**Toy quadcopter with clip-on WiFi camera**

**Who it is for**
- Beginners who want to fly and film at home and in the garden on calm days.
- They bump into walls, break propellers and fly again as soon as a battery is charged.

**Market**
- A cheap product, 50,000 a year.

**Flight**
- Carries 13 g: the camera (8 g) and two landing skids (5 g).
- With these on and the battery half empty, it still lifts at least 1.2 times its flying weight.
- Hovers for 0.13 h (just under 8 minutes) without camera and skids, and for at least 6 minutes with them.
- Target mass without camera and skids: 103 g.

**Size**
- Ready to fly, without camera and skids: at most 360 x 360 mm in plan and 55 mm high.

**Must fit our existing accessories**
- Camera: two sprung tongues, 6 x 0.9 mm, on the centreline with their seats 31.2 mm apart. It slides on toward the nose. Its plug has four poles at 1.5 mm pitch and draws 0.3 A.
- Skids: pegs for 2.8 mm holes, 23.4 mm apart across and 36 mm apart fore and aft. The front holes lie 4.2 mm behind the front tongue's seat.
- Charger: a USB lead for 3.7 V batteries, used outside the aircraft.

**Use and care**
- The battery is changed by hand, without tools.
- An owner can change a propeller with a small screwdriver.
- Drifting level into a flat wall at 0.5 m/s must neither stop nor break a propeller.
- Works in damp summer air.
- Lights underneath for evening flights.

**Open**
- Processes and suppliers.

**Design reasoning**

**What has to be lifted**

The 103 g target leaves little for structure, so I start with a weight estimate. The body's mouldings come to about 45 g, four motors to 4 x 5.65 = 22.6 g, the cell to 15 g, and drives, propellers, guards, board and screws to about 36 g. That is 119 g, or 132 g with camera and skids. The target is already missed, and I size the drives for 132 g, not for the figure I would like. Each rotor then holds 33 g in a hover, or about 36 g once the air lost on arms and guards (some 8%) is counted.

**Large slow propellers or small fast ones**

The simplest drive is a small propeller straight on the motor's shaft. For the same lift, power rises as the diameter falls: a 66 mm propeller needs twice the power of a 132 mm one. Even after saving the 13% that a gear stage loses, the hover shrinks from about 8 minutes to under 5. So I take 132 mm propellers on a 148 mm square, with about 12 mm between neighbouring discs.

At 6,100 rpm such a propeller should lift 56 g and take 6.8 mN m. A coreless motor of 8.5 x 20 mm gives 1.2 mN m at 39,700 rpm, so the ratio is 6.8 / (1.2 x 0.87) = 6.5. One spur stage does it, with 12 and 78 teeth. At module 0.5 the wheel would be 40 mm across, wider than the 30 mm pod; at module 0.3 it is 24 mm and the centres are 13.5 mm apart. The load on a tooth stays small: 12 mN m at peak over a radius of 11.7 mm is 1.0 N.

The four together should lift 201 g on a full cell and 175 g on a half-empty one. Each shaft leans inward by 4.5 degrees, which costs 0.3% of the lift.

**One piece to hold each drive**

If the shells held motor and bearings directly, the gear centres would depend on two thin mouldings and their seam. Instead, a nylon carrier holds the motor and two bronze bushes, so one mould sets the 13.5 mm. Its 1.2 mm spider is trapped between the shells by three screws. Damp nylon swells and a press fit would slacken, so the motor is centred by six ribs and glued. The price is that a worn motor is replaced together with its carrier.

The rotor shaft is 1.5 mm stainless steel, knurled at both ends and then hardened. Wheel and propeller adapter bottom on its ends, which leaves 0.25 mm at each bush without gauging. Lift pulls the wheel's hub up against the lower bush, and so pushes that bush into its seat. The wheel is acetal and the pinion nylon. The pinion has only its grip on a smooth 1 mm shaft, so its bore is held to 0.92 to 0.98 mm.

**Fuselage, arms and pods in two shells**

Separate arm tubes and pods would mean ten or more structural pieces to align and join. Two ABS shells form fuselage, four arms and four pods at once, and at 50,000 a year they pay for their moulds. In flight an arm sees 0.55 N on a lever of about 80 mm, 44 N mm; on a section 19 x 17 mm that is under 1 MPa. Flight loads therefore don't set the wall, and I go to 0.9 mm for weight. Long thin arms are hard to fill, so the upper shell has two strips, 1.6 mm thick, that lead the melt from the tail mast toward the front arms. Bosses have 0.7 degrees of draft, and the belly's vents open along the draw.

A window under each wheel would save 1.3 g in all, but carpet fibres could reach the gears through it. So the lower shell closes the pods from below, with a cup 1.5 mm deep that clears the wheel's hub. Air from the slot over each motor can then leave only through the hollow arm and the belly's vents, or upward through the gap of about 1 mm round the carrier's tube; how warm the motors get in a full hover is to be tested, and if it is too warm, each pod needs a screened outlet of its own.

Twenty-two self-tapping screws, driven from below, close the shells: three in each pod, six in collared bosses and four at nose and tail.

The belly carries the accessory fittings. Two hoods, open toward the tail, give each camera tongue a room 6.6 mm wide, with its floor 1.3 mm below the belly and a 0.35 mm bead for it to click over. Four 2.8 mm holes take the skids.

**Changing the battery**

The charger settles on one 3.7 V cell: 600 mAh, 20 x 42.5 x 8.5 mm. A bay that opens at the tail would be the shortest way in, but the tail's end is 20.6 mm wide and the bay with its walls 22.6 mm. So the cell goes in through the belly, nose first and tilted by 25 degrees, behind a nylon door that swings 110 degrees. The door's rear tongue is its own spring latch, worked by a fingernail.

A box round the cell keeps it off the board, holds the door's hinge pins down and carries the battery socket. A foam pad in its roof steadies the cell and lets it swell. The battery leads arch over the box's high front, through a window in the upper shell, and a separate canopy covers them.

**Meeting a wall**

Each guard is a polypropylene rim on three spokes, pegged and screwed to the pod's top. At the sides the rims stand about 18 to 22 mm outside the discs. Full rings would also cover the inner sides, but they add weight to an aircraft that is already heavy. With open arcs, a chair leg or a finger can still get in between two guards. That stays open: the buyer has to say whether cover against flat walls is enough, or the arcs must become rings.

Each propeller is polypropylene too. A flat on the adapter turns it, and one screw from above keeps it down.

**Current and leads**

The board's firmware is to hold each motor to 3.5 A and stop all four if one stays there for 0.2 s, since a blocked motor would take 6 A. All told the peak is 14.4 A, so the battery plug is a 15 A type with 1.5 mm silicone leads. Each arm carries two motor leads of 0.8 mm and two lamp leads of 0.6 mm, pressed into moulded clips. Only rotors, motor shafts, door and switch move, and no lead crosses any of them.

**Assembly and repair**

The lower shell lies belly down in a nest. Door, battery box, lamps, the four finished drives and the board go in from above, then plugs and leads. Canopy and knob are fitted to the upper shell, the shells are closed and turned over, and the screws are driven. Guards, propellers and battery follow. Owners reach the propellers, guards, canopy and battery from outside; motors, gears, board and lamps mean taking off the propellers and all 22 screws.

**Check against the brief**

- Size: met, 319 x 316 x 46 mm over guards and camera hoods, against 360 x 360 x 55 mm.
- Mass of 103 g: missed, at about 119 g. The specification keeps 103 g as the target. To reach it, 119 - 103 = 16 g would have to go, as much as a third of the body's mouldings, so I ask the buyer whether 119 g may stand, given that the drives are sized for it, and release waits for the answer.
- Lift on a half-empty battery: 175 / 132 = 1.33 by calculation, where 1.2 is asked; to be tested.
- Hover: 90% of 600 mAh at 4 A gives 0.135 h for the 0.13 h wanted, and at 5 A with camera and skids 6.5 minutes for 6. The currents are estimates and could use up these 4% and 8%; to be tested. If the time falls short, mass must come off or the cell must grow.
- Camera: met in the places of the tongue seats, 31.2 mm apart, and in the four-pole socket of 1.5 mm pitch; the tongues' click to be tested. Charger: met in voltage, but the plug on its lead isn't known. The buyer must name it, and if it doesn't mate with the battery's plug, the aircraft's pair must change. Skids: hole sizes and places met (2.8 mm, 23.4 x 36 mm apart, the front ones 4.2 mm behind the front seat), their grip to be tested.
- Battery without tools: met in the way it comes out; the forces at latch and plug are to be tested. Propeller with a screwdriver: met, one screw.
- Wall at 0.5 m/s: clear of the discs at rest; bending and breakage to be tested.
- Damp air: to be tested, above all the pinion's grip and the motor's bond.
- Lights: met, one lamp under each arm.
- Cheap: not costed; the cost at 50,000 a year has to be worked out before release. Most of the pieces made for it are moulded, but 22 shell screws take time.

Two margins are thin. The blade roots pass an estimated 1.9 mm over the motor fairings, of which a flip and the tolerances may leave 0.5 mm. The rotor's first whirl is estimated at 7,100 rpm with hot, damp nylon, against 6,100 rpm at full throttle. Both must be measured on samples before the moulds are released: if a blade comes too near, its root must lie flatter, and if the rotor shakes, the carrier's 0.8 mm webs must be thicker. The model doesn't have lighter mouldings yet: it is still at about 119 g.

design.py (build123d, millimetres) builds the pieces and their assembly, and ends with product, the parts list, where each made piece names the folder of its shop programs. Its other words: bodies: what moves as one, the first standing still; joins: how the copies of a body hold; joints: a tree, each at 0 in the pose drawn; after: joints that move first; holds_by: the pair that keeps a setting, or hand, or load; stops: copies that meet at the end of a range; couples: gears, screws, belts and cables; cables: drawn only; order: each copy with the way it comes from, and how far; show: about six seconds of the product at work; limbs: a latch, tab or flap that bends as part of its piece; yearly: how many are made in a year; spec: the ratings, loads, sizes and flows of such a product; turn: leaves its place by turning; aside: pushed off its place meanwhile; drives: what moves each axis; tools: tool points with their payload; balances: it walks, flies, swims or balances; tolerances: datums, sizes and fits that matter, by piece. Part 1 of 2:

FILE: design.py
"""Toy quadcopter. Pieces are drawn in flight attitude: x to the right, y to the nose, z up from the shells' seam."""

import math
from functools import cache

from build123d import *


UP = (Align.CENTER, Align.CENTER, Align.MIN)
DOWN = (Align.CENTER, Align.CENTER, Align.MAX)
WALL, CAP_WALL = 0.9, 1.1  # of shells and battery box, and of canopy, knob and socket holder
DRAFT = 0.7  # on bosses, posts and ribs
LEAD_IN = 0.35  # on bosses, spigots, collars and eyes that must find each other

# Rotors: corner, side, end, hand (1: anticlockwise from above), angle of the blades, angle of the wheel's first hole
SQUARE = 148
HEADING = {1: 31, -1: -58}  # of the front and the rear pod on the right side
CANT = 4.5  # each shaft leans inward along its arm
ROTORS = [("front right", 1, 1, 1, 133, 58), ("front left", -1, 1, -1, 49, 3), ("rear right", 1, -1, -1, 48, 53), ("rear left", -1, -1, 1, 136, 14)]

# Fuselage: the right half of its outline at the seam, and of the flat that its sides rise to
BELLY = -13
BELLY_SEAM = [(9.7, 68.2), (14.5, 59), (20, 46), (24.3, 36.5), (25.4, 17.3), (44, -16.5), (36, -25), (27.5, -14.5), (26, -14.2), (19.5, -39), (17.2, -39.2), (15.3, -46.5), (10.3, -51)]
BELLY_FLAT = [(7, 57.5), (13.3, 52), (16.3, 44), (15.7, 35), (17.7, 17), (35.8, -13), (33.5, -16.5), (25, -9.3), (22, -9.7), (18, -38.3), (15.7, -38.6), (14.2, -41), (9.5, -41.8)]
BELLY_BULGE = (0.36, 0.6)  # share of the way in and of the depth, half way along the side
BACK = 12
BACK_SEAM = BELLY_SEAM[:5] + BELLY_SEAM[8:]
BACK_FLAT = [(4, 30), (5.5, 29.3), (6.7, 28), (7.3, 26), (7.5, 17), (7.5, -14), (7.3, -22), (6.5, -22.6), (5.7, -24), (4, -25)]
BACK_BULGE = (0.28, 0.62)
LEADER, LEADER_W, LEADER_WALL = [(1, -33), (15.2, -22), (15.2, 41)], 2.5, 1.6  # a thicker strip on each side leads the melt from the mast to the front arms

# Arms: station, the two edges, depth under and height over the seam; the front rows run along x, the rear rows along the pod's axis
FRONT_ARM = [(10, 26, 62.5, 10.5, 8.5), (17, 29.8, 59.2, 10, 8.2), (24, 34, 58.2, 9.4, 7.8), (31, 38.2, 59.2, 8.6, 7.3), (38, 42.2, 61.3, 7.7, 6.8), (45, 46.6, 64.3, 6.9, 6.3), (52, 52, 68.2, 6.3, 5.9), (59, 57.8, 72.5, 6, 5.7)]
REAR_ARM = [(-108, -13, 7.8, 8.5, 9), (-79, -11.5, 7.5, 8.3, 8.3), (-50, -9.4, 6.9, 7.4, 7), (-21, -6.6, 5.7, 6, 5.7)]
ARM_OVERRUN = 0.8  # the sections' middle lies past the seam, which gives the sides their draft
CLIPS = {1: [(-41, -3), (-61.5, -2.6)], -1: [(-41, -4), (-57, -4.3), (-81, -2)]}  # for the leads in a front and a rear arm, from the rotor's axis
CLIP_W, CLIP_SLOT, CLIP_TOP, CLIP_FLOOR = 3.7, 1.3, -0.2, -3.4  # the slot pinches a motor lead beside a lamp lead, two deep
MOTOR_LEAD, LAMP_LEAD, BATTERY_LEAD = 0.8, 0.6, 1.5  # AWG 26, AWG 30, and AWG 22 in silicone

# Pods, about the rotor's axis with x outward: level, middle, half length, half width
POD_BOTTOM, POD_TOP, FAIRING_TOP = -10, 6.2, 18.6
POD_UNDER = [(0, -4.2, 22.5, 15.2), (-4.5, -3.9, 21.8, 14.9), (-8.2, -3.5, 20.6, 14.1), (POD_BOTTOM, -3.3, 19.2, 12.8)]
POD_OVER = [(0, -4.2, 22.5, 15.2), (2.8, -4.1, 21.9, 14.5), (5, -3.8, 20.4, 12.8), (POD_TOP, -3.5, 17.8, 10.2)]
FAIRING = [(0, -17.4, 13, 8), (7, -16.9, 10.8, 7.5), (12.5, -16.4, 8.8, 6.9), (16.4, -15.9, 7.2, 6.1), (FAIRING_TOP, -15.5, 4.4, 3.8)]
PINION_BOSS, PINION_BOSS_H, PINION_POCKET = 6.6, 1.1, 4.6
HUB_BOSS, HUB_BOSS_H, HUB_POCKET = 8, 1.5, 6.2  # a cup for the wheel's hub; the pod is closed below, against carpet fibres
STEM_HOLE, STEM_HOLE_X = 6.6, -1.4
MOTOR_STOP_GAP, MOTOR_STOP_REACH = 0.2, 0.6  # two ribs reach over the can's rim only, clear of its leads however it is turned
MOTOR_VENT = (-11.4, 1.8, 9.4)  # place, width, length

# Screws: self-tapping 1.4; the shells' are driven from below
SCREW, SCREW_HEAD, SCREW_HEAD_H, PILOT, CLEAR, WELL = 1.4, 2.7, 1.16, 1.1, 1.6, 3.1
SHELL_SCREW, MIDDLE_SCREW, SHORT_SCREW = 6, 5, 4
SEAT = -3  # where the shell screws' heads bear
PILOT_END, DEEP_PILOT_END = 3.6, 5
SUNK = 1.4  # at nose and tail the back is low, and the bosses meet this far under the seam
LOWER_BOSS, UPPER_BOSS, SPIGOT, COLLAR_H = 5, 3.3, 3.1, 1.2
SLIP, COLLAR_PLAY = 0.2, 0.3  # on the diameter of what drops into place
POD_SCREWS = [(15.2, 0), (-14, 8.3), (-14, -8.3)]
BODY_SCREWS = [(6, 63.3), (10.5, -45)]
COLLARED_SCREWS = [(20.6, 18.4), (32.4, 50.6), (47.7, -33.5)]

# Belly: windows, sockets and lugs, on the right half
DIAMOND = [(6, 4.6), (9.6, 11.5), (6.8, 16), (1.9, 13)]
WING_VENTS = [[(13.8, 2), (20.6, 8), (18.6, 13.6), (15.3, 9.5)], [(18.8, -5.5), (21, -8), (23.2, -6), (21.7, -3.3)], [(22.7, -2.6), (24.1, -5.1), (27.6, -1.7), (26, 1)], [(30.5, -12), (32.3, -9.8), (34.2, -13), (33, -15)]]
TAIL_VENTS = [(15.2, -28, 3.2, 2.2), (16.7, -34.6, 1.2, 6.6), (15, -32, 1, 4)]  # middle, width, length
# rows of slots: first middle, step, count, length, width, angle
SLOT_ROWS = [((19.4, 32.3), (0, -3.2), 3, 7.6, 1.1, -40), ((25.5, 42.2), (2.85, 1.2), 4, 4.4, 1.4, 115), ((21.5, 52.4), (2.5, 0.7), 4, 3, 1.2, 115), ((10, 35.3), (2.1, 0.2), 2, 5, 1, 100)]
SKID_X, SKID_FRONT, SKID_REAR, SKID_SOCKET, SKID_BOSS = 11.7, 29, -7, 2.8, 4.6
POST_FRONT, POST_REAR, POST, POST_MOUTH = 19, 3, 3, 1.7
LUG, LUG_H, FRONT_LUG_Y, REAR_LUG_Y = (8.4, 5.4), 2.2, 33.2, 2  # two hoods, open toward the tail: the camera's two tongues, 6 x 0.9, slide forward into them
LUG_SLIT, BEAD, BEAD_Y = 0.5, (1.6, 0.35), -0.9  # the camera's sprung tongue clicks over a bead in the hood
SPINE = [(2.3, 56.5), (3.3, 40.3), (4.6, 39), (6.5, 31), (3, 28), (5.2, 19.3)]
SPINE_STEP, SPINE_TIP = (2.9, 39), 16.3  # the step is on the switch's side only
EMBLEM = [((2.4, 23.6), 7.4, 103), ((0, 22.6), 4, 90), ((-2.4, 23.6), 7.4, 77)]  # middle, length and angle of its lines
SPINE_DOT = (41, 3.4)  # place, diameter
LADDER_X, LADDER_Y, LADDER_STEP, LADDER_RUNGS = 15.9, -8.6, 2, 8
PANEL_H, GROOVE, GROOVE_DEPTH = 0.5, 0.7, 0.3
ARM_SEAMS = [[(32.2, 63), (36.8, 53), (41.4, 43)], [(33, -30), (39.8, -20.8), (49, -20.4)]]  # the line across each arm
SWITCH_AT, CAMERA_SOCKET_AT = (6, 44.3), (-6.2, 44.5)
SWITCH_WINDOW, CAMERA_WINDOW = (3.4, 8.4), (4.6, 8.4)

# Battery door: a grille, and a tongue that goes up the tail and is the latch
DOOR_FRONT, DOOR_NECK, DOOR_REAR, DOOR_FRONT_W, DOOR_REAR_W, DOOR_GAP = -10.3, -15.5, -39.7, 20.4, 25.4, 0.3
DOOR_T, DOOR_OPEN, HINGE_Z, HINGE_PIN, HINGE_PIN_END, HINGE_SLOT = 2.2, 110, -11, 2, 12.7, 2.2
HINGE_Y, DOOR_FACE, BAY_FLOOR = DOOR_FRONT - DOOR_T / 2, HINGE_Z - DOOR_T / 2, HINGE_Z + DOOR_T / 2
GRILLE_Y, GRILLE_STEP, GRILLE_SLOT = -13.1, 4.8, 2.4
GRILLE = [(3.2, 4.9, 8.4), (3.2, 4.9, 8.9), (3.2, 4.9, 9.4), (2.7, 4.4, 10), (2.2, 4.2, 10.6), (0, 2.1, 11.1)]  # half the middle slot, then the side slot's ends
TONGUE_W, TONGUE_END, TONGUE_WINDOW = 15, -49.2, (4.7, -42, 3.4, 3)  # the window's middle, width and length
GRIPS, GRIP = [(-44.9, -10.7), (-46.3, -9.4)], 0.9  # ribs behind each window
LIP_W, LIP_END, LIP_Z, LIP_T, NAIL_Z = 10, -49.35, -6.5, 1.1, -3.6  # a nail on the lip pushes the latch forward and draws the door open
LATCH_Y, LATCH_T, LATCH_TOP, LATCH_BEND = -48.1, 1.1, 1.7, 7
TONGUE = [(-42.4, DOOR_FACE), (-45.5, -9.7), (LATCH_Y, LIP_Z - 0.2)]  # its outer face
TONGUE_INSIDE = [(-41.9, DOOR_FACE + LATCH_T), (-44.6, -8.9), (LATCH_Y + LATCH_T, LIP_Z + 0.2)]
BARB, BARB_PLAY, CATCH_Z, HOOK = 1.3, 0.25, -0.4, 25  # barbs and catches are hooked by this angle, so that a load draws them together

# Battery box: flat walls and roof; at the front the roof rises, where the cell's nose swings as it is tilted in
CELL, CELL_Y, CELL_TILT = (20, 42.5, 8.5), -17.2, 25  # 852040 with its protection board
BAY, BAY_TOP, RAMP_Y = (20.8, 43.6), 6.6, -11.5
PAD, PAD_CORNER, PAD_Y, PAD_SQUEEZE = (15, 15, 2.5), 2, -24, 0.5  # soft foam keeps the cell still, and lets it swell by a tenth
BAY_ROOF = BAY_FLOOR + CELL[2] + PAD[2] - PAD_SQUEEZE
FLOOR_RIBS, BOX_SCREW, LEAD_NOTCH, LEAD_FORKS = (4.6, 8), (13.7, -22), (-3.7, 7, 3.2), (-26, -4)  # the notch's middle, width and length
# A30 battery connector, both halves with their leads at right angles: width, thickness, pitch, pin
A30, A30_SOCKET, A30_COLLAR, A30_GRIP, A30_NOSE = (6.4, 3.4, 3, 1), 7.3, 1.5, 4.5, 4.3
BATTERY_SOCKET_AT, HOLDER_BOTTOM, HOLDER_TOP = (4.2, -42.1), -1.2, 2.5  # behind the cell, facing the door
HOLDER = (A30[0] + 2 * CAP_WALL, A30[1] + 2 * CAP_WALL)
SOCKET_TOP = HOLDER_TOP + A30_COLLAR
SOCKET_MOUTH = SOCKET_TOP - A30_SOCKET

# Canopy and knob
CANOPY_FRONT, CANOPY_REAR, CANOPY_W, DECK, CANOPY_GAP = 26.5, -21.3, 26, 8.6, 0.15
CHEVRONS = [(0.6, [(6.5, 1), (11, -6), (11, -20.8)]), (1.2, [(3.5, -9.5), (8, -14), (8, -20.3)])]
CANOPY_SCREW_Y, CANOPY_SEAT = -16.2, 9.7
CANOPY_PEG = (9.5, 23)
DECK_WINDOW = (4.5, 21, 32)  # middle, width, length
KNOB, KNOB_Y, KNOB_TOP, KNOB_H = 20, -33, 19.8, 6
MAST, MAST_FOOT, MAST_SHOULDER, MAST_TOP, MAST_WALL = 4.8, 6.8, 14.6, FAIRING_TOP, 1.5

# Drive, along its own leaning axis
MODULE, PINION_TEETH, WHEEL_TEETH, SHIFT, BACKLASH = 0.3, 12, 78, 0.3, 0.08  # the backlash comes off the wheel's teeth
ADDENDUM, DEDENDUM = 1.08, 1.4  # long teeth stay in mesh when the centres are 0.2 wide
CENTRES = MODULE * (PINION_TEETH + WHEEL_TEETH) / 2
RATIO = WHEEL_TEETH / PINION_TEETH
WHEEL_Z, WHEEL_FACE, WHEEL_RIM = -8.2, 2, 20.4
LIFT = 1.1  # of the drive, so that the leaning wheel clears the pod
WHEEL_HOLE, WHEEL_HOLE_CIRCLE, WHEEL_HUB, HUB_BOTTOM, HUB_DIMPLE = 3.8, 13.4, 4.4, -10.7, (2.2, 0.3)
PINION_Z, PINION_FACE, PINION_BORE, PINION_HUB = -8.5, 3, 0.96, 2.4  # pressed on until its hub is flush with the shaft's end
PINION_BAND = [-0.04, 0.02]  # of its bore, gauged after conditioning
MOTOR_D, MOTOR_L, MOTOR_SHAFT, MOTOR_E, MOTOR_NOSE, MOTOR_Z = 8.5, 20, 1, 5, 3, -4.6  # coreless 8520
SHAFT, SHAFT_L, SHAFT_Z, SHAFT_POINT, SHAFT_SEAT = 1.5, 24, -9.4, 0.3, 1.45
BUSH_BORE, BUSH, BUSH_L, BUSH_FLANGE, BUSH_FLANGE_T, BUSH_SEAT, BUSH_LEAD = 1.6, 2.8, 2, 3.8, 0.6, 2.76, 0.3
TUBE, TUBE_BOTTOM, TUBE_TOP, SPIDER, SLEEVE, SLEEVE_TOP = 4.6, -3.1, 6.2, 1.2, 10.2, 5.6
WEB, WEB_TOP, WEB_ENDS = 0.8, 3.2, [(0, 1.8), (-11.2, 4)]  # two webs spread from the tube to the sleeve, and keep the rotor from leaning sideways
CRUSH_RIBS, CRUSH = 6, 0.08  # they centre the can, and the adhesive lies between them
END_FLOAT = 0.25  # at each bush, when wheel and adapter are pressed home on the shaft's ends
HUB_TOP, ADAPTER_Z = TUBE_BOTTOM - BUSH_FLANGE_T - END_FLOAT, TUBE_TOP + BUSH_FLANGE_T + END_FLOAT
ADAPTER_TOP, ADAPTER_ROOT, ADAPTER_TIP, ADAPTER_COLLAR, COLLAR_TOP, DRIVE_FLAT, DRIVE_FLAT_L = 23.9, 3.8, 3.4, 4.8, 8.4, 1.25, 6

# Propeller: the leading edge is straight, the trailing edge hangs
PROP, PROP_EDGE, PROP_ROOT, PROP_KINK, PROP_TIP, PROP_CORNER = 132, 6.3, 5.5, (14.5, -13.5), -5.8, 4
PROP_LEVEL, PROP_STEP, PROP_CAMBER, PROP_DROOP = 25.5, 6.2, 0.011, 0.035
PROP_SLOPES = [0, 0.07, 0.14, 0.21, 0.28, 0.32, 0.3, 0.275, 0.25, 0.23, 0.21, 0.19]  # of the section, from the hub outward; the root lies flat enough to clear the fairing in a flip
PROP_THICK = (1, 0.75)  # at root and tip
HUB, STEM_END, PROP_TOP, PROP_SEAT = 6.2, 5.7, 26.8, 25.1

# Guard, about the rotor's axis with x outward
RIM_CENTRE, RIM_R, RIM_Z, RIM, RIM_FULL, RIM_END, RIM_NECK = 9, 76, 27.6, (3.2, 2.9), 51, 62, 1.9
BALL, NUB, NUB_TOP = 4.4, 2.4, 30.6
SPOKE, SPOKE_ANGLE, SPOKE_Z = (3.5, 2.2), 46, 7.5
SPOKE_RISE = [(30, SPOKE_Z), (42, 7.8), (53, 9.1), (63, 12.7), (70.3, 18.4), (RIM_R - 0.5, RIM_Z)]  # distance from the rim's centre, height
SPOKE_TANGENTS = [(1, 0), (0.45, 0.89)]
LATTICE_FROM, LATTICE_STEP, LATTICE_COUNT, LATTICE_DEPTH = 21, 4.4, 8, 0.9
GUARD_ROOT = [(6.2, 0), (3.6, 6.6), (6.8, 9.8), (9.6, 6.6), (13.4, 2.6)]
GUARD_ROOT_T, GUARD_SCREW_X, GUARD_SEAT = 2.6, 10, 7.4
GUARD_PEG, GUARD_PEG_L, GUARD_PEG_AT = 2, 3.2, (6.6, 6.4)

# Lamps, board and plugs
LAMP, LAMP_X, LAMP_SEAT, LAMP_BOSS = 3, -30.8, -2.8, 4.8
BOARD_Z, BOARD_T = -7, 0.8
BOARD = [(11, 55.5), (14.5, 49), (16.5, 37), (16.5, 5.9)]  # right half
BOARD_SCREWS = [(SKID_X, POST_FRONT), (-SKID_X, POST_FRONT), (0, 52.3)]
BOARD_HOLE, BATTERY_HOLE, AERIAL_HOLE = 1.7, 1.4, 0.6
MOTOR_SOCKETS = [(13.3, 33), (-13.3, 33), (13.3, 11.5), (-13.3, 11.5)]  # Molex Micro-Lock Plus, 2.0 pitch
LAMP_SOCKETS = [(12.7, 40.3), (-12.7, 40.3), (13.3, 24.5), (-13.3, 24.5)]  # Molex PicoBlade, 1.25 pitch
BATTERY_PADS, AERIAL_PAD = [(-0.6, 7.8), (3.2, 7.8)], (-7, 53)
# Micro-Lock Plus (surface mounted), PicoBlade and JST ZH headers: poles, pitch, length, width, height, pin, hole in the board
LOCK, PICO, ZH = (2, 2, 8, 5, 6.5, 0.6, None), (2, 1.25, 4.25, 3.2, 4.2, 0.3, 0.5), (4, 1.5, 7.5, 3.5, 4.5, 0.45, 0.7)
SOCKET_WALL, PLUG_PROUD = 0.5, 1.5
SWITCH, SWITCH_LEVER, SWITCH_TRAVEL, SWITCH_PITCH, SWITCH_HOLE = (8.5, 3.7, 3.5), (2, 1.5, 3), 2, 2.5, 0.9


def mirrored(half):
    """A closed outline from its right half."""
    return half + [(-x, y) for x, y in reversed(half)]


def pairs(points):
    return [(side * x, y) for x, y in points for side in (1, -1)]


def inset(points, by):
    """A clockwise outline moved inward, corner for corner."""
    moved = []
    for a, b, c in zip(points[-1:] + points, points, points[1:] + points[:1]):
        u, v = (Vector(b) - Vector(a)).normalized(), (Vector(c) - Vector(b)).normalized()
        mitre = Vector(u.Y + v.Y, -u.X - v.X) * (by / (1 + u.dot(v)))
        moved.append((b[0] + mitre.X, b[1] + mitre.Y))
    return moved


def lean(length, angle=DRAFT):
    return length * math.tan(math.radians(angle))


def heading(side, end):
    return HEADING[end] if side > 0 else 180 - HEADING[end]


PODS = [Location((side * SQUARE / 2, end * SQUARE / 2, 0), (0, 0, heading(side, end))) for _, side, end, *_ in ROTORS]
LEANING = Pos(0, 0, WHEEL_Z + LIFT) * Rot(0, -CANT, 0) * Pos(0, 0, -WHEEL_Z)  # the drive in its pod
SEAM = Plane(LEANING.inverse())  # the shells' seam, seen from the drive
MOTOR_END = LEANING * Pos(-CENTRES, 0, MOTOR_Z + MOTOR_L)  # the middle of the can's rear rim, in its pod


def on_pods(points):
    return [tuple((pod * Pos(*point)).position)[:2] for pod in PODS for point in points]


SHELL_SCREWS = on_pods(POD_SCREWS) + pairs(COLLARED_SCREWS) + [(x, y, -SUNK) for x, y in pairs(BODY_SCREWS)]


@cache
def fuselage(way, wall=0.0):
    """The fuselage over (1) or under (-1) the seam; with a wall, the room inside it."""
    seam, flat, top, (share, rise) = (BACK_SEAM, BACK_FLAT, BACK, BACK_BULGE) if way > 0 else (BELLY_SEAM, BELLY_FLAT, BELLY, BELLY_BULGE)
    waist = [(a + share * (c - a), b + share * (d - b)) for (a, b), (c, d) in zip(seam, flat)]
    with BuildPart() as body:
        for outline, z, by in ((seam, 0, 1.05), (waist, rise * top - way * 0.7 * wall, 0.85), (flat, top - way * wall, 0.35)):
            with BuildSketch(Plane.XY.offset(z)):
                Polygon(*inset(mirrored(outline), by * wall)[::-1], align=None)
        loft()
    return body.part


@cache
def arm(end, way, wall=0.0):
    """The right front (1) or rear (-1) arm."""
    with BuildPart() as body:
        for x, y0, y1, under, over in FRONT_ARM if end > 0 else REAR_ARM:
            slant = 1.12 if end > 0 else 1  # the front rows cross their arm aslant
            with BuildSketch(Plane((x, (y0 + y1) / 2, -way * ARM_OVERRUN), (0, 1, 0), (1, 0, 0))):
                Ellipse((y1 - y0) / 2 - slant * wall, (over if way > 0 else under) + ARM_OVERRUN - wall)
        loft()
        split(bisect_by=Plane.XY, keep=Keep.TOP if way > 0 else Keep.BOTTOM)
    return body.part if end > 0 else body.part.moved(PODS[2])


def oval(levels, wall):
    """A body through level ellipses, whose last level is its flat end."""
    with BuildPart() as body:
        for k, (z, x, a, b) in enumerate(levels):
            turn = math.pi / 2 * (k / (len(levels) - 1)) ** 1.6
            by = wall * max(math.cos(turn), 0.4)
            with BuildSketch(Plane((x, 0, z - math.copysign(wall * math.sin(turn), levels[-1][0])))):
                Ellipse(a - by, b - by)
        loft()
    return body.part


@cache
def skin(way, wall=0.0):
    """Fuselage, arms and pods as one body, over (1) or under (-1) the seam."""
    ovals = [oval(levels, wall) for levels in ((POD_OVER, FAIRING) if way > 0 else (POD_UNDER,))]
    arms = [arm(end, way, wall) for end in (1, -1)]
    with BuildPart() as body:
        add(fuselage(way, wall))
        add(arms + [limb.mirror(Plane.YZ) for limb in arms])
        for shape in ovals:
            with Locations(*PODS):
                add(shape)
    return body.part


def taper(d, start, end, angle=DRAFT, lead=0.0):
    """A round boss, post or well that is d across at start, with a lead-in there, and widens toward end."""
    length = abs(end - start)
    with BuildPart(Plane((0, 0, start), (1, 0, 0), (0, 0, end - start))) as cone:
        Cone(d / 2, d / 2 + lean(length, angle), length, align=UP)
        if lead:
            chamfer(cone.edges().filter_by(GeomType.CIRCLE).sort_by(SortBy.RADIUS)[0], lead)
    return cone.part


def rib(width, length, start, end):
    """A rib that is width by length at start and widens toward end."""
    with BuildPart() as block:
        for z, more in ((start, 0), (end, 2 * lean(abs(end - start)))):
            with BuildSketch(Plane.XY.offset(z)):
                Rectangle(width + more, length + more)
        loft(ruled=True)
    return block.part


def fork(width, slot, top, floor, foot):
    """A rib across x with a slot for leads, whose mouth is flared."""
    with BuildPart() as prongs:
        add(rib(width, WALL, top, foot))
        with BuildSketch(Plane.XZ):
            Polygon(*mirrored([(slot / 2 + LEAD_IN, top), (slot / 2 + 0.03, top - 2 * LEAD_IN), (slot / 2, floor)])[::-1], align=None)
        extrude(amount=WALL, both=True, mode=Mode.SUBTRACT)
    return prongs.part


def band(points, width):
    """The outline of a line of this width through points."""
    ways = [(Vector(b) - Vector(a)).normalized() for a, b in zip(points, points[1:])]
    aside = [Vector(u.Y + v.Y, -u.X - v.X) * (width / 2 / (1 + u.dot(v))) for u, v in zip(ways[:1] + ways, ways + ways[-1:])]
    return [Vector(p) + by for p, by in zip(points, aside)] + [Vector(p) - by for p, by in zip(points, aside)][::-1]


def door_outline(gap=0.0):
    """The right half of the grille in plan, or with a gap of its opening, as far as the tongue."""
    return [(DOOR_FRONT_W / 2 + gap, DOOR_NECK), (DOOR_REAR_W / 2 + gap, DOOR_REAR - gap)]


def door_opening():
    """The open door lies against the opening's front edge."""
    swing = math.radians(DOOR_OPEN)
    front = HINGE_Y + (DOOR_T / 2 - (HINGE_Z - BELLY) * math.cos(swing)) / math.sin(swing)
    tongue = [(TONGUE_W / 2 + DOOR_GAP, y - DOOR_GAP) for y in (DOOR_REAR, TONGUE_END)]
    return mirrored([(DOOR_FRONT_W / 2 + DOOR_GAP, front), *door_outline(DOOR_GAP), *tongue])[::-1]


def lugs():
    """The camera's two hoods."""
    with BuildPart() as blocks:
        with BuildSketch(Plane.XY.offset(BELLY + WALL / 2)), Locations((0, FRONT_LUG_Y), (0, REAR_LUG_Y)):
            RectangleRounded(*LUG, 0.6)
        extrude(amount=-(LUG_H + WALL / 2))
    return blocks.part


def lug_hollows():
    """The core reaches each hood through the belly, and leaves the bead on its floor."""
    floor, mouth, end = BELLY - LUG_H + WALL, -LUG[1] / 2 - LUG_SLIT, LUG[1] / 2 - WALL
    with BuildPart() as hollows:
        with BuildSketch(Plane.YZ), Locations((FRONT_LUG_Y, 0), (REAR_LUG_Y, 0)):
            Polygon((mouth, floor), (BEAD_Y - BEAD[0] / 2, floor), (BEAD_Y + BEAD[0] / 4, floor + BEAD[1]), (BEAD_Y + BEAD[0] / 2, floor), (end, floor), (end, BELLY + 2 * WALL), (mouth, BELLY + 2 * WALL), align=None)
        extrude(amount=LUG[0] / 2 - WALL, both=True)
    return hollows.part


def lower_room():
    """What the lower shell's core leaves hollow, between its bosses and ribs."""
    with BuildPart() as room:
        add(skin(-1, WALL))
        add(lug_hollows())
        with Locations(*on_pods([(-CENTRES, 0)])), Locations((0, 0, POD_BOTTOM - PINION_BOSS_H + WALL)):
            Cylinder(PINION_POCKET / 2, 2, align=UP)
        with Locations(*on_pods([(0, 0)])), Locations((0, 0, POD_BOTTOM - HUB_BOSS_H + WALL)):
            Cylinder(HUB_POCKET / 2, 2, align=UP)
        deep = BELLY - 1
        bosses = [
            (on_pods(POD_SCREWS), taper(LOWER_BOSS, -SPIDER, deep)),
            (on_pods(POD_SCREWS), taper(SPIGOT, -SLIP, -2 * SPIDER, lead=LEAD_IN)),  # short of the seam, so that the screws clamp the carrier
            (pairs(COLLARED_SCREWS), taper(LOWER_BOSS, 0, deep)),
            (pairs(BODY_SCREWS), taper(LOWER_BOSS, -SUNK, deep)),
            (on_pods([(LAMP_X, 0)]), taper(LAMP_BOSS, LAMP_SEAT, deep)),
            (BOARD_SCREWS, taper(UPPER_BOSS, BOARD_Z, deep)),
            (pairs([BOX_SCREW]), taper(UPPER_BOSS, BOARD_Z, deep, lead=LEAD_IN)),
            (pairs([(SKID_X, POST_REAR)]), taper(POST, BAY_FLOOR, deep)),  # the battery box stands on these
            (pairs([(SKID_X, SKID_FRONT)]), taper(SKID_BOSS, BOARD_Z, deep)),
            (pairs([(SKID_X, SKID_REAR)]), taper(SKID_BOSS, BAY_FLOOR, deep)),
            (pairs([(x, (POST_REAR + SKID_REAR) / 2) for x in FLOOR_RIBS]), rib(WALL, POST_REAR - SKID_REAR, BAY_FLOOR, deep)),  # the bay's floor ahead of the door
            (pairs([(SKID_X + 0.1, HINGE_Y + way * (HINGE_SLOT + 1.4) / 2) for way in (1, -1)]), rib(2.4, 1.4, BAY_FLOOR, deep)),  # cheeks of the door's pins
            ([pod * Pos(u, side * v) * Rot(0, 0, 90) for pod, (_, side, end, *_) in zip(PODS, ROTORS) for u, v in CLIPS[end]], fork(CLIP_W, CLIP_SLOT, CLIP_TOP, CLIP_FLOOR, deep)),
        ]
        for places, boss in bosses:
            with Locations(*places):
                add(boss, mode=Mode.SUBTRACT)
    return room.part


def belly_openings():
    """Everything that goes straight through the lower shell's skin, in plan."""
    with BuildSketch() as plan:
        for outline in (DIAMOND, *WING_VENTS):
            Polygon(*outline, align=None)
        for x, y, width, length in TAIL_VENTS:
            with Locations((x, y)):
                RectangleRounded(width, length, 0.4)
        for (x, y), (dx, dy), count, length, width, angle in SLOT_ROWS:
            with Locations(*[(x + k * dx, y + k * dy) for k in range(count)]):
                SlotOverall(length, width, rotation=angle)
        with Locations((SKID_X, SKID_FRONT), (SKID_X, SKID_REAR)):
            Circle(SKID_SOCKET / 2)
        mirror(about=Plane.YZ)
        for at, size in ((SWITCH_AT, SWITCH_WINDOW), (CAMERA_SOCKET_AT, CAMERA_WINDOW)):
            with Locations(at):
                RectangleRounded(*size, 0.6)
        Polygon(*door_opening(), align=None)
        with Locations(*on_pods([(LAMP_X, 0)])):
            Circle((LAMP + SLIP) / 2)
    return plan.sketch


def belly_panels():
    """The two ribbed panels of the belly, in plan."""
    ladder = mirrored([(0.8, 3), (3, 1.4), (2.6, -LADDER_STEP * LADDER_RUNGS)])
    with BuildSketch() as plan:
        with Locations(*pairs([(LADDER_X, LADDER_Y)])):
            Polygon(*ladder[::-1], align=None)
            with Locations(*[(0, -k * LADDER_STEP) for k in range(LADDER_RUNGS)]):
                Rectangle(7, GROOVE, mode=Mode.SUBTRACT)
    return plan.sketch


def belly_lines():
    """The sunk outline of the spine, with its emblem and its round mark, in plan."""
    with BuildSketch() as plan:
        for (x, y), length, angle in EMBLEM:
            with Locations((x, y)):
                SlotOverall(length, GROOVE, rotation=angle)
        Polygon(*band([SPINE[0], SPINE_STEP, *SPINE[2:], (0, SPINE_TIP), *[(-x, y) for x, y in reversed(SPINE)]], GROOVE), align=None)
        with Locations((0, SPINE_DOT[0])):
            Circle(SPINE_DOT[1] / 2)
    return plan.sketch


def arm_seams():
    """The line that crosses the underside of each arm."""
    lines = []
    for end, points in zip((1, -1), ARM_SEAMS):
        with BuildPart() as line:
            with BuildSketch(Plane.XY.offset(-1.5)):
                Polygon(*band(points, GROOVE), align=None)
            extrude(amount=10, dir=(0, 0, -1))
            add(arm(end, -1, GROOVE_DEPTH), mode=Mode.SUBTRACT)
        lines += [line.part, line.part.mirror(Plane.YZ)]
    return lines


def make_lower_shell():
    with BuildPart() as shell:
        add(skin(-1))
        extrude(belly_panels().moved(Pos(0, 0, BELLY)), amount=PANEL_H, dir=(0, 0, -1))
        extrude(belly_lines().moved(Pos(0, 0, BELLY)), amount=GROOVE_DEPTH, dir=(0, 0, 1), mode=Mode.SUBTRACT)
        add(lugs())
        with Locations(*on_pods([(-CENTRES, 0)])), Locations((0, 0, POD_BOTTOM - PINION_BOSS_H)):
            Cylinder(PINION_BOSS / 2, 1.5, align=UP)
        with Locations(*on_pods([(0, 0)])), Locations((0, 0, POD_BOTTOM - HUB_BOSS_H)):
            Cylinder(HUB_BOSS / 2, HUB_BOSS_H + WALL / 2, align=UP)
        add(lower_room(), mode=Mode.SUBTRACT)
        extrude(belly_openings().moved(Pos(0, 0, -1)), amount=BELLY - 1, dir=(0, 0, 1), mode=Mode.SUBTRACT)
        add(arm_seams(), mode=Mode.SUBTRACT)
        # the tail is cut back for the nail; the door's two catches lean as the door swings
        tip, edge = LATCH_Y - BARB_PLAY, TONGUE_END - DOOR_GAP
        with Locations((0, edge, NAIL_Z)):
            Box(TONGUE_W + 2 * DOOR_GAP, 2 * WALL, NAIL_Z - LIP_Z, align=DOWN, mode=Mode.SUBTRACT)
        with BuildSketch(Plane.YZ) as catch:
            Polygon((tip, CATCH_Z), (edge - 0.6, CATCH_Z - lean(tip - edge + 0.6, HOOK)), (edge - 0.2, NAIL_Z), (edge, NAIL_Z), align=None)
        with Locations(*pairs([((LIP_W + TONGUE_W) / 4 + DOOR_GAP / 2, 0)])):
            add(extrude(catch.sketch, amount=(TONGUE_W - LIP_W) / 4 + 0.05, both=True, mode=Mode.PRIVATE))
        # collars centre the upper shell's bosses
        with Locations(*pairs(COLLARED_SCREWS)):
            Cylinder(LOWER_BOSS / 2, COLLAR_H, align=UP)
            add(bore(UPPER_BOSS + COLLAR_PLAY, COLLAR_H, 0, LEAD_IN), mode=Mode.SUBTRACT)
        with Locations(*SHELL_SCREWS):
            add(taper(WELL, SEAT, BELLY - 1), mode=Mode.SUBTRACT)
            Cylinder(CLEAR / 2, 8, mode=Mode.SUBTRACT)
        with Locations(*BOARD_SCREWS, *pairs([BOX_SCREW])), Locations((0, 0, BOARD_Z)):
            Cylinder(PILOT / 2, 4.4, align=DOWN, mode=Mode.SUBTRACT)
        with Locations(*pairs([(SKID_X, POST_FRONT), (SKID_X, POST_REAR)])), Locations((0, 0, BELLY)):
            Cylinder(POST_MOUTH / 2, 2, align=UP, mode=Mode.SUBTRACT)
    return shell.part


def canopy_plan(margin):
    with BuildSketch(Plane((0, (CANOPY_FRONT + CANOPY_REAR) / 2, 0))) as plan:
        Rectangle(CANOPY_W + 2 * margin, CANOPY_FRONT - CANOPY_REAR + 2 * margin)
    return plan.sketch


def canopy_block(margin, floor, draft):
    """The canopy's plan, drawn up from a floor."""
    with BuildPart() as block:
        extrude(canopy_plan(margin).moved(Pos(0, 0, floor)), amount=BACK + 1 - floor, taper=draft)
    return block.part


def flow_leaders():
    with BuildPart() as strips:
        with BuildSketch(Plane.XY.offset(BACK / 3)):
            Polygon(*band(LEADER, LEADER_W), align=None)
            mirror(about=Plane.YZ)
        extrude(amount=BACK, dir=(0, 0, 1))
        add(fuselage(1, LEADER_WALL), mode=Mode.SUBTRACT)
    return strips.part


def upper_room():
    """What the upper shell's core leaves hollow, between its bosses and ribs."""
    high = FAIRING_TOP
    with BuildPart() as room:
        add(skin(1, WALL))
        add(canopy_block(CANOPY_GAP + WALL, DECK - WALL, -1), mode=Mode.SUBTRACT)
        add(flow_leaders(), mode=Mode.SUBTRACT)
        with Locations((0, KNOB_Y)):  # the mast is hollow
            add(taper(MAST_FOOT - 2 * MAST_WALL, MAST_SHOULDER - MAST_WALL, 0))
            add(taper(MAST - 2 * MAST_WALL, MAST_TOP - MAST_WALL, 0))
        bosses = [
            (on_pods(POD_SCREWS) + pairs(BODY_SCREWS), taper(UPPER_BOSS, 0, high)),
            (pairs(COLLARED_SCREWS), taper(UPPER_BOSS, 0, high, lead=LEAD_IN)),
            (on_pods([(GUARD_SCREW_X, 0)]), taper(UPPER_BOSS, GUARD_SEAT - MIDDLE_SCREW - 0.5, high)),
            ([pod * Pos(x, y) * Rot(0, 0, 90 * bool(y)) for pod in PODS for x, y in POD_SCREWS], rib(WALL, LOWER_BOSS + 0.4, 0, high)),  # wings that bear on the carrier's eyes
            ([pod * Pos(MOTOR_END.position.X, way * (MOTOR_D - MOTOR_STOP_REACH)) for pod in PODS for way in (1, -1)], rib(WALL, MOTOR_D, MOTOR_END.position.Z + MOTOR_STOP_GAP, high)),
            ([BATTERY_SOCKET_AT], rib(A30[0] - 2, WALL, SOCKET_TOP + 0.15, high)),  # backs the battery's socket
            (on_pods([(GUARD_PEG_AT[0], way * GUARD_PEG_AT[1]) for way in (1, -1)]), taper(GUARD_PEG + 2 * WALL, POD_TOP - GUARD_PEG_L, high)),
            ([(0, CANOPY_SCREW_Y)], taper(UPPER_BOSS, CANOPY_SEAT - SHORT_SCREW - 0.6, high)),
        ]
        for places, boss in bosses:
            with Locations(*places):
                add(boss, mode=Mode.SUBTRACT)
    return room.part


def make_upper_shell():
    with BuildPart() as shell:
        add(skin(1))
        add(canopy_block(CANOPY_GAP, DECK, -1), mode=Mode.SUBTRACT)
        # the knob's mast
        with Locations((0, KNOB_Y)):
            add(taper(MAST_FOOT, MAST_SHOULDER, DECK))
            add(taper(MAST, MAST_TOP, DECK))
        add(upper_room(), mode=Mode.SUBTRACT)
        with Locations(*pairs(BODY_SCREWS)):
            add(taper(UPPER_BOSS - 0.1, -SUNK, 0.1))
        with Locations(*SHELL_SCREWS):
            Cylinder(PILOT / 2, PILOT_END, align=UP, mode=Mode.SUBTRACT)
        with Locations(*pairs(COLLARED_SCREWS)):
            Cylinder(PILOT / 2, DEEP_PILOT_END, align=UP, mode=Mode.SUBTRACT)
        with BuildSketch(Plane.XY.offset(1)):
            with Locations(*PODS):
                with Locations((STEM_HOLE_X, 0)):
                    Circle(STEM_HOLE / 2)
                with Locations((GUARD_SCREW_X, 0)):
                    Circle(PILOT / 2)
                with Locations(*[(GUARD_PEG_AT[0], way * GUARD_PEG_AT[1]) for way in (1, -1)]):
                    Circle((GUARD_PEG + SLIP) / 2)
                with Locations((MOTOR_VENT[0], 0)):
                    SlotOverall(MOTOR_VENT[2], MOTOR_VENT[1], rotation=90)
            with Locations((0, CANOPY_SCREW_Y)):
                Circle(PILOT / 2)
            with Locations(*pairs([CANOPY_PEG])):
                Circle((GUARD_PEG + SLIP) / 2)
            with Locations((0, DECK_WINDOW[0])):
                RectangleRounded(*DECK_WINDOW[1:], 2)
        extrude(amount=FAIRING_TOP, mode=Mode.SUBTRACT)
    return shell.part


def canopy_body(wall=0.0):
    """The canopy follows the fuselage's back and steps up twice toward the knob; with a wall, the room under it."""
    with BuildPart() as body:
        add(canopy_block(-wall, DECK - wall, 1))
        add(fuselage(1, wall), mode=Mode.INTERSECT)
        for rise, half in CHEVRONS:
            with BuildSketch(Plane.XY.offset(DECK + 0.5), mode=Mode.PRIVATE) as plan:
                Polygon(*inset(mirrored(half), wall + 0.1 * bool(wall))[::-1], align=None)
            add(extrude(plan.sketch, amount=5, mode=Mode.PRIVATE) & fuselage(1, wall).moved(Pos(0, 0, rise)))
    return body.part


def make_canopy():
    with BuildPart() as canopy:
        add(canopy_body())
        add(canopy_body(CAP_WALL), mode=Mode.SUBTRACT)
        with Locations((0, CANOPY_SCREW_Y)):
            add(taper(LOWER_BOSS, DECK, BACK + 0.7))
            add(taper(WELL, CANOPY_SEAT, BACK + 2), mode=Mode.SUBTRACT)
            Cylinder(CLEAR / 2, BACK, align=UP, mode=Mode.SUBTRACT)
        with Locations(*pairs([CANOPY_PEG])):
            add(taper(GUARD_PEG - 0.05, DECK - 2, BACK - 0.7 * CAP_WALL))
    return canopy.part


def make_knob():
    with BuildPart() as knob:
        add(taper(KNOB - 0.4, KNOB_TOP, KNOB_TOP - KNOB_H, 2))
        fillet(knob.edges().group_by(Axis.Z)[-1], 1.5)
        with BuildPart(mode=Mode.SUBTRACT) as hollow:
            add(taper(KNOB - 0.4 - 2 * CAP_WALL, KNOB_TOP - CAP_WALL, KNOB_TOP - KNOB_H, 2))
            fillet(hollow.edges().group_by(Axis.Z)[-1], 0.6)
        add(taper(MAST + SLIP + 2 * CAP_WALL, MAST_SHOULDER, KNOB_TOP - CAP_WALL))
        add(taper(MAST + SLIP, KNOB_TOP - CAP_WALL, MAST_SHOULDER), mode=Mode.SUBTRACT)
        chamfer(knob.edges().filter_by_position(Axis.Z, MAST_SHOULDER - 0.01, MAST_SHOULDER + 0.01).filter_by(GeomType.CIRCLE).sort_by(SortBy.RADIUS)[0], 0.3)
    return knob.part


def make_door():
    with BuildPart() as door:
        with BuildSketch(Plane.XY.offset(DOOR_FACE)):
            Polygon(*mirrored([(DOOR_FRONT_W / 2, HINGE_Y), *door_outline()])[::-1], align=None)
        extrude(amount=DOOR_T)
        with Locations(Location((0, HINGE_Y, HINGE_Z), (0, 90, 0))):
            Cylinder(DOOR_T / 2, DOOR_FRONT_W)
            Cylinder(HINGE_PIN / 2, 2 * HINGE_PIN_END)
        # the tongue is the latch's spring, and ends upright behind the tail's rim
        top = (LATCH_Y + 0.4, LATCH_TOP)
        with BuildSketch(Plane.YZ):
            with BuildLine():
                ThreePointArc(*TONGUE)
                Polyline(TONGUE[-1], (LATCH_Y, LATCH_TOP - 0.45), top, (LATCH_Y + LATCH_T - 0.15, LATCH_TOP), TONGUE_INSIDE[-1])
                ThreePointArc(*TONGUE_INSIDE[::-1])
                Polyline(TONGUE_INSIDE[0], (DOOR_REAR, BAY_FLOOR), (DOOR_REAR, DOOR_FACE), TONGUE[0])
            make_face()
        extrude(amount=TONGUE_W / 2, both=True)
        # a lip for the nail, and a barb to each side of it
        with Locations((0, LIP_END, LIP_Z)):
            Box(LIP_W, LATCH_Y + LATCH_T - 0.2 - LIP_END, LIP_T, align=(Align.CENTER, Align.MIN, Align.MAX))
        heel = CATCH_Z + lean(BARB_PLAY, HOOK) + 0.1
        tip = heel - lean(BARB, HOOK)
        with BuildSketch(Plane.YZ) as barb:
            Polygon((LATCH_Y, heel), (LATCH_Y, LATCH_TOP - 0.45), (LATCH_Y - BARB, tip + 0.35), (LATCH_Y - BARB, tip), align=None)
        with Locations(*pairs([((LIP_W + TONGUE_W) / 4, 0)])):
            add(extrude(barb.sketch, amount=(TONGUE_W - LIP_W) / 4, both=True, mode=Mode.PRIVATE))
        x, y, width, length = TONGUE_WINDOW
        with Locations(*[(side * x, *corner) for side in (1, -1) for corner in GRIPS]):
            Box(width, GRIP, GRIP, align=(Align.CENTER, Align.MIN, Align.MIN))
        with BuildSketch(Plane.XY.offset(DOOR_FACE)), Locations(*pairs([(x, y)])):
            RectangleRounded(width, length, 0.4)
        extrude(amount=2 * DOOR_T, mode=Mode.SUBTRACT)
        for k, (middle, start, end) in enumerate(GRILLE):
            with BuildSketch(Plane((0, GRILLE_Y - k * GRILLE_STEP, DOOR_FACE))):
                with Locations(*pairs([((start + end) / 2, 0)])):
                    RectangleRounded(end - start, GRILLE_SLOT, 0.4)
                if middle:
                    RectangleRounded(2 * middle, GRILLE_SLOT, 0.4)
            extrude(amount=DOOR_T if k else 1, mode=Mode.SUBTRACT)  # the first row is blind
    return door.part


def roof(y):
    """The height of the bay's roof at a place along it."""
    return min(BAY_ROOF + lean(max(y - RAMP_Y, 0), CELL_TILT), BAY_TOP)


def bay(wall=0.0):
    """The room for the cell; with a wall, the box round it."""
    crest = RAMP_Y + (BAY_TOP - BAY_ROOF) / lean(1, CELL_TILT)
    front, rear = CELL_Y + BAY[1], CELL_Y - BAY[1]
    with BuildPart() as block:
        with Locations((0, CELL_Y)):
            add(rib(BAY[0] + 2 * wall, BAY[1] + 2 * wall, BAY_TOP + wall, BAY_FLOOR))
        with BuildSketch(Plane.YZ):
            Polygon(*inset([(rear, BELLY), *[(y, roof(y)) for y in (rear, RAMP_Y, crest, front)], (front, BELLY)], -wall)[::-1], align=None)
        extrude(amount=BAY[0], both=True, mode=Mode.INTERSECT)
    return block.part


def make_battery_box():
    """It parts the cell from board and leads, keeps the door's pins down, stops the door and holds the battery's socket"""
    with BuildPart() as box:
        add(bay(WALL))
        with Locations(*pairs([BOX_SCREW])):  # caps that go over the shell's bosses
            add(taper(UPPER_BOSS + SLIP + 2 * WALL, BOARD_Z + WALL, BAY_FLOOR))
            add(bore(UPPER_BOSS + SLIP, BAY_FLOOR, BOARD_Z), mode=Mode.SUBTRACT)
            Cylinder(CLEAR / 2, -BELLY, align=DOWN, mode=Mode.SUBTRACT)
        with Locations((BATTERY_SOCKET_AT[0], CELL_Y - BAY[1] / 2 - WALL + 0.2)):  # under the holder the wall's draft runs the other way
            add(rib(HOLDER[0], WALL, BAY_FLOOR, HOLDER_BOTTOM))
        with Locations(BATTERY_SOCKET_AT):
            add(rib(*HOLDER, HOLDER_TOP, HOLDER_BOTTOM))
            add(rib(A30[0] + 0.1, A30[1] + 0.1, HOLDER_BOTTOM, HOLDER_TOP), mode=Mode.SUBTRACT)
        for y in LEAD_FORKS:
            floor = roof(y + WALL / 2) + WALL + 0.15
            with Locations((sum(x for x, _ in BATTERY_PADS) / 2, y)):
                add(fork(2 * (BATTERY_LEAD + WALL), 2 * BATTERY_LEAD - 0.2, floor + 2.4, floor, roof(y) - 1))
        add(bay(), mode=Mode.SUBTRACT)
        with Locations((LEAD_NOTCH[0], CELL_Y - BAY[1] / 2)):
            add(rib(*LEAD_NOTCH[1:], BAY_ROOF + 2 * WALL, BAY_FLOOR), mode=Mode.SUBTRACT)
    return box.part


def make_cell_pad():
    with BuildPart() as pad:
        with BuildSketch():
            RectangleRounded(*PAD[:2], PAD_CORNER)
        extrude(amount=PAD[2])
    return pad.part


def teeth(count, shift, backlash=0.0):
    """An involute wheel of 20 degrees, with a tooth on +x."""
    pressure, pitch = math.radians(20), MODULE * count / 2
    base, tip, root = pitch * math.cos(pressure), pitch + MODULE * (ADDENDUM + shift), pitch - MODULE * (DEDENDUM - shift)
    half = (MODULE * (math.pi / 2 + 2 * shift * math.tan(pressure)) - backlash) / (2 * pitch) + math.tan(pressure) - pressure
    roll = lambda r: math.acos(min(base / r, 1))
    flank = [(r, half - math.tan(roll(r)) + roll(r)) for r in (root, (root + tip) / 2, tip)]
    with BuildSketch() as wheel:
        with BuildLine():
            for k in range(count):
                at = lambda r, turn, k=k: (r * math.cos(turn + 2 * math.pi * k / count), r * math.sin(turn + 2 * math.pi * k / count))
                ThreePointArc(*[at(r, -turn) for r, turn in flank])
                Line(at(tip, -flank[2][1]), at(tip, flank[2][1]))
                ThreePointArc(*[at(r, turn) for r, turn in reversed(flank)])
                Line(at(root, flank[0][1]), at(root, 2 * math.pi / count - flank[0][1]))
        make_face()
    return wheel.sketch


def bore(d, mouth, end, lead=0.3):
    """A straight bore from its mouth to its end, with a lead-in."""
    with BuildPart(Plane((0, 0, mouth), (1, 0, 0), (0, 0, end - mouth))) as hole:
        Cylinder(d / 2, abs(end - mouth), align=UP)
        Cone(d / 2 + lead, d / 2, lead, align=UP)
    return hole.part


def make_wheel():
    with BuildPart() as wheel:
        extrude(teeth(WHEEL_TEETH, -SHIFT, BACKLASH).moved(Pos(0, 0, WHEEL_Z)), amount=WHEEL_FACE, dir=(0, 0, 1))
        add(taper(WHEEL_RIM, WHEEL_Z + WALL, WHEEL_Z + WHEEL_FACE, 3), mode=Mode.SUBTRACT)
        add(taper(WHEEL_HUB, HUB_BOTTOM, WHEEL_Z + WALL / 2, 2))
        add(taper(BUSH + 0.3, HUB_TOP, WHEEL_Z + WALL / 2, 2))
        fillet(wheel.edges().group_by(Axis.Z)[0], 0.5)
        fillet(wheel.edges().filter_by_position(Axis.Z, WHEEL_Z + WALL - 0.01, WHEEL_Z + WALL + 0.01).filter_by(GeomType.CIRCLE), 0.3)
        with PolarLocations(WHEEL_HOLE_CIRCLE / 2, 6):
            Cylinder(WHEEL_HOLE / 2, -HUB_BOTTOM, align=DOWN, mode=Mode.SUBTRACT)
        add(bore(SHAFT_SEAT, HUB_TOP, SHAFT_Z), mode=Mode.SUBTRACT)
        with Locations((0, 0, HUB_BOTTOM)):
            Cylinder(HUB_DIMPLE[0] / 2, HUB_DIMPLE[1], align=UP, mode=Mode.SUBTRACT)
    return wheel.part


def make_pinion():
    with BuildPart() as pinion:
        extrude(teeth(PINION_TEETH, SHIFT).moved(Pos(0, 0, PINION_Z)), amount=PINION_FACE, dir=(0, 0, 1))
        add(taper(PINION_HUB, MOTOR_Z - MOTOR_E, PINION_Z))
        add(bore(PINION_BORE, PINION_Z + PINION_FACE, MOTOR_Z - MOTOR_E), mode=Mode.SUBTRACT)
    return pinion.part

def make_shaft():
    """Knurled where it sits in the wheel and in the adapter, then hardened; the knurls are drawn smooth"""
    with BuildPart() as shaft:
        with Locations((0, 0, SHAFT_Z)):
            Cylinder(SHAFT / 2, SHAFT_L, align=UP)
        chamfer(shaft.edges().filter_by(GeomType.CIRCLE), SHAFT_POINT)
    return shaft.part


def make_bush():
    """Knurled where it sits in the carrier, and greased; the knurl is drawn smooth"""
    with BuildPart() as bush:
        Cylinder(BUSH / 2, BUSH_L, align=DOWN)
        chamfer(bush.edges().group_by(Axis.Z)[0], BUSH_LEAD)
        Cylinder(BUSH_FLANGE / 2, BUSH_FLANGE_T, align=UP)
        add(bore(BUSH_BORE, BUSH_FLANGE_T, -BUSH_L, BUSH_LEAD), mode=Mode.SUBTRACT)
    return bush.part


def parting(x):
    """The height of the spider's middle at a place along the carrier."""
    return SEAM.offset(-SPIDER / 2).intersect(Axis((x, 0, 0), (0, 0, 1))).Z


def make_carrier():
    """One moulding holds motor and bushes, and so sets the gears' centres; its spider lies in the shells' seam, aslant to them."""
    floor = MOTOR_Z - WALL
    (outer, _), (inner, wide), _ = POD_SCREWS
    with BuildPart() as carrier:
        with BuildSketch(SEAM.offset(-SPIDER / 2)) as spider:
            SlotCenterPoint((outer / 2, 0), (outer, 0), 3.4)
            Circle(TUBE / 2 + SPIDER)
            Polygon((0, TUBE / 2 + SPIDER), (inner, SLEEVE / 2), (inner, -SLEEVE / 2), (0, -TUBE / 2 - SPIDER), align=None)
            SlotCenterPoint((inner, 0), (inner, wide), LOWER_BOSS + 0.4)
            with Locations((outer, 0)):
                Circle(LOWER_BOSS / 2 + 0.2)
            with Locations((outer + 1.1, 0)):
                Rectangle(4, 8, align=(Align.MIN, Align.CENTER), mode=Mode.SUBTRACT)  # the outer eye is a fork
            with Locations(*POD_SCREWS):
                Circle((SPIGOT + SLIP + lean(SPIDER, CANT)) / 2, mode=Mode.SUBTRACT)
        extrude(amount=SPIDER / 2, dir=(0, 0, 1), both=True)
        with Locations(SEAM.offset(-SPIDER)), Locations(*POD_SCREWS):
            Cone((SPIGOT + SLIP) / 2 + LEAD_IN, SPIGOT / 2, LEAD_IN + SLIP / 2, align=UP, mode=Mode.SUBTRACT)
        for x, d, bottom, top in ((0, TUBE, TUBE_BOTTOM, TUBE_TOP), (-CENTRES, SLEEVE, floor, SLEEVE_TOP)):
            with Locations((x, 0)):
                add(taper(d, top, parting(x)))
                add(taper(d + 2 * lean(top + bottom - 2 * parting(x)), bottom, parting(x)))
        near, far = (Vector(end) for end in WEB_ENDS)
        middle, spread = (near + far) / 2, (near - far).get_angle(Vector(1, 0))
        with Locations(*[Location((middle.X, way * middle.Y), -way * spread) for way in (1, -1)]):
            add(rib((near - far).length, WEB, WEB_TOP, parting(middle.X)))
        with BuildSketch(Plane.XZ):
            Polygon((1.8, parting(1.8)), (outer - 3, parting(outer - 3)), (outer - 3, parting(outer - 3) + 0.7), (1.8, 1.2), align=None)
        extrude(amount=0.4, both=True)
        add(bore(BUSH_SEAT, TUBE_TOP, TUBE_TOP - BUSH_L - 0.2), mode=Mode.SUBTRACT)
        add(bore(BUSH_SEAT, TUBE_BOTTOM, TUBE_BOTTOM + BUSH_L + 0.2), mode=Mode.SUBTRACT)
        add(taper(BUSH - 0.6, TUBE_BOTTOM, TUBE_TOP), mode=Mode.SUBTRACT)
        with BuildPart(mode=Mode.PRIVATE) as seat:
            add(taper(MOTOR_D + 0.1, MOTOR_Z, SLEEVE_TOP))
            with BuildSketch(Plane.XY.offset(MOTOR_Z)) as ribs, PolarLocations((MOTOR_D - CRUSH) / 2 + 0.8, CRUSH_RIBS):
                Circle(0.8)
            extrude(amount=SLEEVE_TOP - MOTOR_Z, mode=Mode.SUBTRACT)
            add(bore(MOTOR_D - 2 * CRUSH, SLEEVE_TOP, SLEEVE_TOP - 1, 0.35))
            Cylinder(MOTOR_D / 2 - 1.3, -floor, align=DOWN)  # the pinion passes
        with Locations((-CENTRES, 0)):
            add(seat.part, mode=Mode.SUBTRACT)
    return carrier.part


def drive_cone(play=0.0):
    """The adapter's taper with its driving flat; with play, the propeller's socket."""
    with BuildPart() as cone:
        with Locations((0, 0, COLLAR_TOP)):
            Cone(ADAPTER_ROOT / 2 + play, ADAPTER_TIP / 2 + play, ADAPTER_TOP - COLLAR_TOP, align=UP)
        with BuildSketch(Plane.XZ):
            foot, flat = ADAPTER_TOP - DRIVE_FLAT_L + 2 * play, DRIVE_FLAT + play
            Polygon((flat, ADAPTER_TOP), (flat + lean(DRIVE_FLAT_L), foot), (HUB, foot), (HUB, ADAPTER_TOP), align=None)
        extrude(amount=HUB, both=True, mode=Mode.SUBTRACT)
    return cone.part


def make_adapter():
    with BuildPart() as adapter:
        add(drive_cone())
        chamfer(adapter.edges().group_by(Axis.Z)[-1], 0.2)
        with Locations((0, 0, ADAPTER_Z)):
            Cylinder(ADAPTER_COLLAR / 2, COLLAR_TOP - ADAPTER_Z, align=UP)
        add(bore(SHAFT_SEAT, ADAPTER_Z, SHAFT_Z + SHAFT_L), mode=Mode.SUBTRACT)
        with Locations((0, 0, ADAPTER_TOP)):
            Cylinder(PILOT / 2, MIDDLE_SCREW - (PROP_SEAT - ADAPTER_TOP) + 0.7, align=DOWN, mode=Mode.SUBTRACT)
    return adapter.part


def camber(station, reach, face=0):
    """Three control points of the blade's section at a station: its middle line, or its upper (1) or lower (-1) face."""
    k = min(abs(station), len(PROP_SLOPES) - 1)
    slope, thick = PROP_SLOPES[k], PROP_THICK[0] + (PROP_THICK[1] - PROP_THICK[0]) * k / (len(PROP_SLOPES) - 1)
    level = PROP_LEVEL - PROP_DROOP * PROP_STEP * max(k - 2, 0) - slope * PROP_EDGE + PROP_CAMBER * PROP_EDGE**2 + face * thick / 2
    rise, droop = math.copysign(slope, station) * reach, (PROP_CAMBER + face * 0.0008) * reach**2
    return [(-reach, level - rise - droop), (0, level + droop), (reach, level + rise - droop)]


@cache
def propeller():
    """The propeller that turns anticlockwise from above."""
    last = len(PROP_SLOPES) - 1
    blade = [(PROP_ROOT, -PROP_EDGE), PROP_KINK, (PROP / 2, PROP_TIP), (PROP / 2, PROP_EDGE)]
    with BuildPart() as prop:
        for station in range(-last, last + 1):
            with BuildSketch(Plane.YZ.offset(station * PROP_STEP)):
                with BuildLine():
                    over, under = Bezier(*camber(station, 15, 1)), Bezier(*camber(station, 15, -1))
                    Line(over @ 0, under @ 0)
                    Line(over @ 1, under @ 1)
                make_face()
        loft()
        with BuildSketch() as plan:
            Polygon(*blade, *[(-x, -y) for x, y in blade], align=None)
            fillet([v for v in plan.vertices() if abs(v.X) > PROP / 2 - 1], PROP_CORNER)
            fillet([v for v in plan.vertices() if abs(v.X) < PROP / 4], 1.5)
        extrude(amount=PROP_TOP + 3, mode=Mode.INTERSECT)
        with BuildSketch(Plane.XZ):
            Polygon((0, COLLAR_TOP + 0.2), (STEM_END / 2, COLLAR_TOP + 0.2), (HUB / 2, PROP_LEVEL), (HUB / 2 - 0.3, PROP_TOP), (0, PROP_TOP), align=None)
        revolve(axis=Axis.Z)
        add(drive_cone(0.06), mode=Mode.SUBTRACT)
        add(taper(WELL, PROP_SEAT, PROP_TOP + 1), mode=Mode.SUBTRACT)
        Cylinder(CLEAR / 2, PROP_TOP, align=UP, mode=Mode.SUBTRACT)
        chamfer(prop.edges().group_by(Axis.Z)[0].sort_by(SortBy.RADIUS)[0], 0.3)
    return prop.part


def make_propeller_a():
    with BuildPart() as prop:
        add(propeller())
    return prop.part


def make_propeller_b():
    with BuildPart() as prop:
        add(propeller())
        mirror(about=Plane.XZ, mode=Mode.REPLACE)
    return prop.part


def spoke(angle):
    """A spoke along x that, turned by its angle, ends in the rim; a zigzag rib is left between the pockets of its underside."""
    along, aside = RIM_CENTRE * math.cos(math.radians(angle)), RIM_CENTRE * math.sin(math.radians(angle))
    points = [(along + math.sqrt(r * r - aside * aside), z) for r, z in SPOKE_RISE]
    start = (GUARD_SCREW_X - 1, SPOKE_Z)
    with BuildPart() as bar:
        with BuildLine(Plane.XZ) as path:
            Line(start, points[0])
            Spline(*points, tangents=SPOKE_TANGENTS)
        with BuildSketch(Plane((start[0], 0, SPOKE_Z), (0, 1, 0), (1, 0, 0))):
            RectangleRounded(*SPOKE, 0.65)
        sweep(path=path.line)
        with BuildSketch(mode=Mode.PRIVATE) as pockets:
            for k in range(2 * LATTICE_COUNT):
                with Locations(Location((LATTICE_FROM + k * LATTICE_STEP * 0.65, 0), 180 * k)):
                    Polygon((-2, -0.95), (2, -0.95), (0, 0.6), align=None)
        add(extrude(pockets.sketch, amount=RIM_Z, mode=Mode.PRIVATE) & bar.part.moved(Pos(0, 0, LATTICE_DEPTH - SPOKE[1])), mode=Mode.SUBTRACT)
    return bar.part


def on_rim(angle):
    """The rim's cross-section plane at an angle from its middle."""
    c, s = math.cos(math.radians(angle)), math.sin(math.radians(angle))
    return Plane((RIM_CENTRE + RIM_R * c, RIM_R * s, RIM_Z), (0, 0, 1), (-s, c, 0))
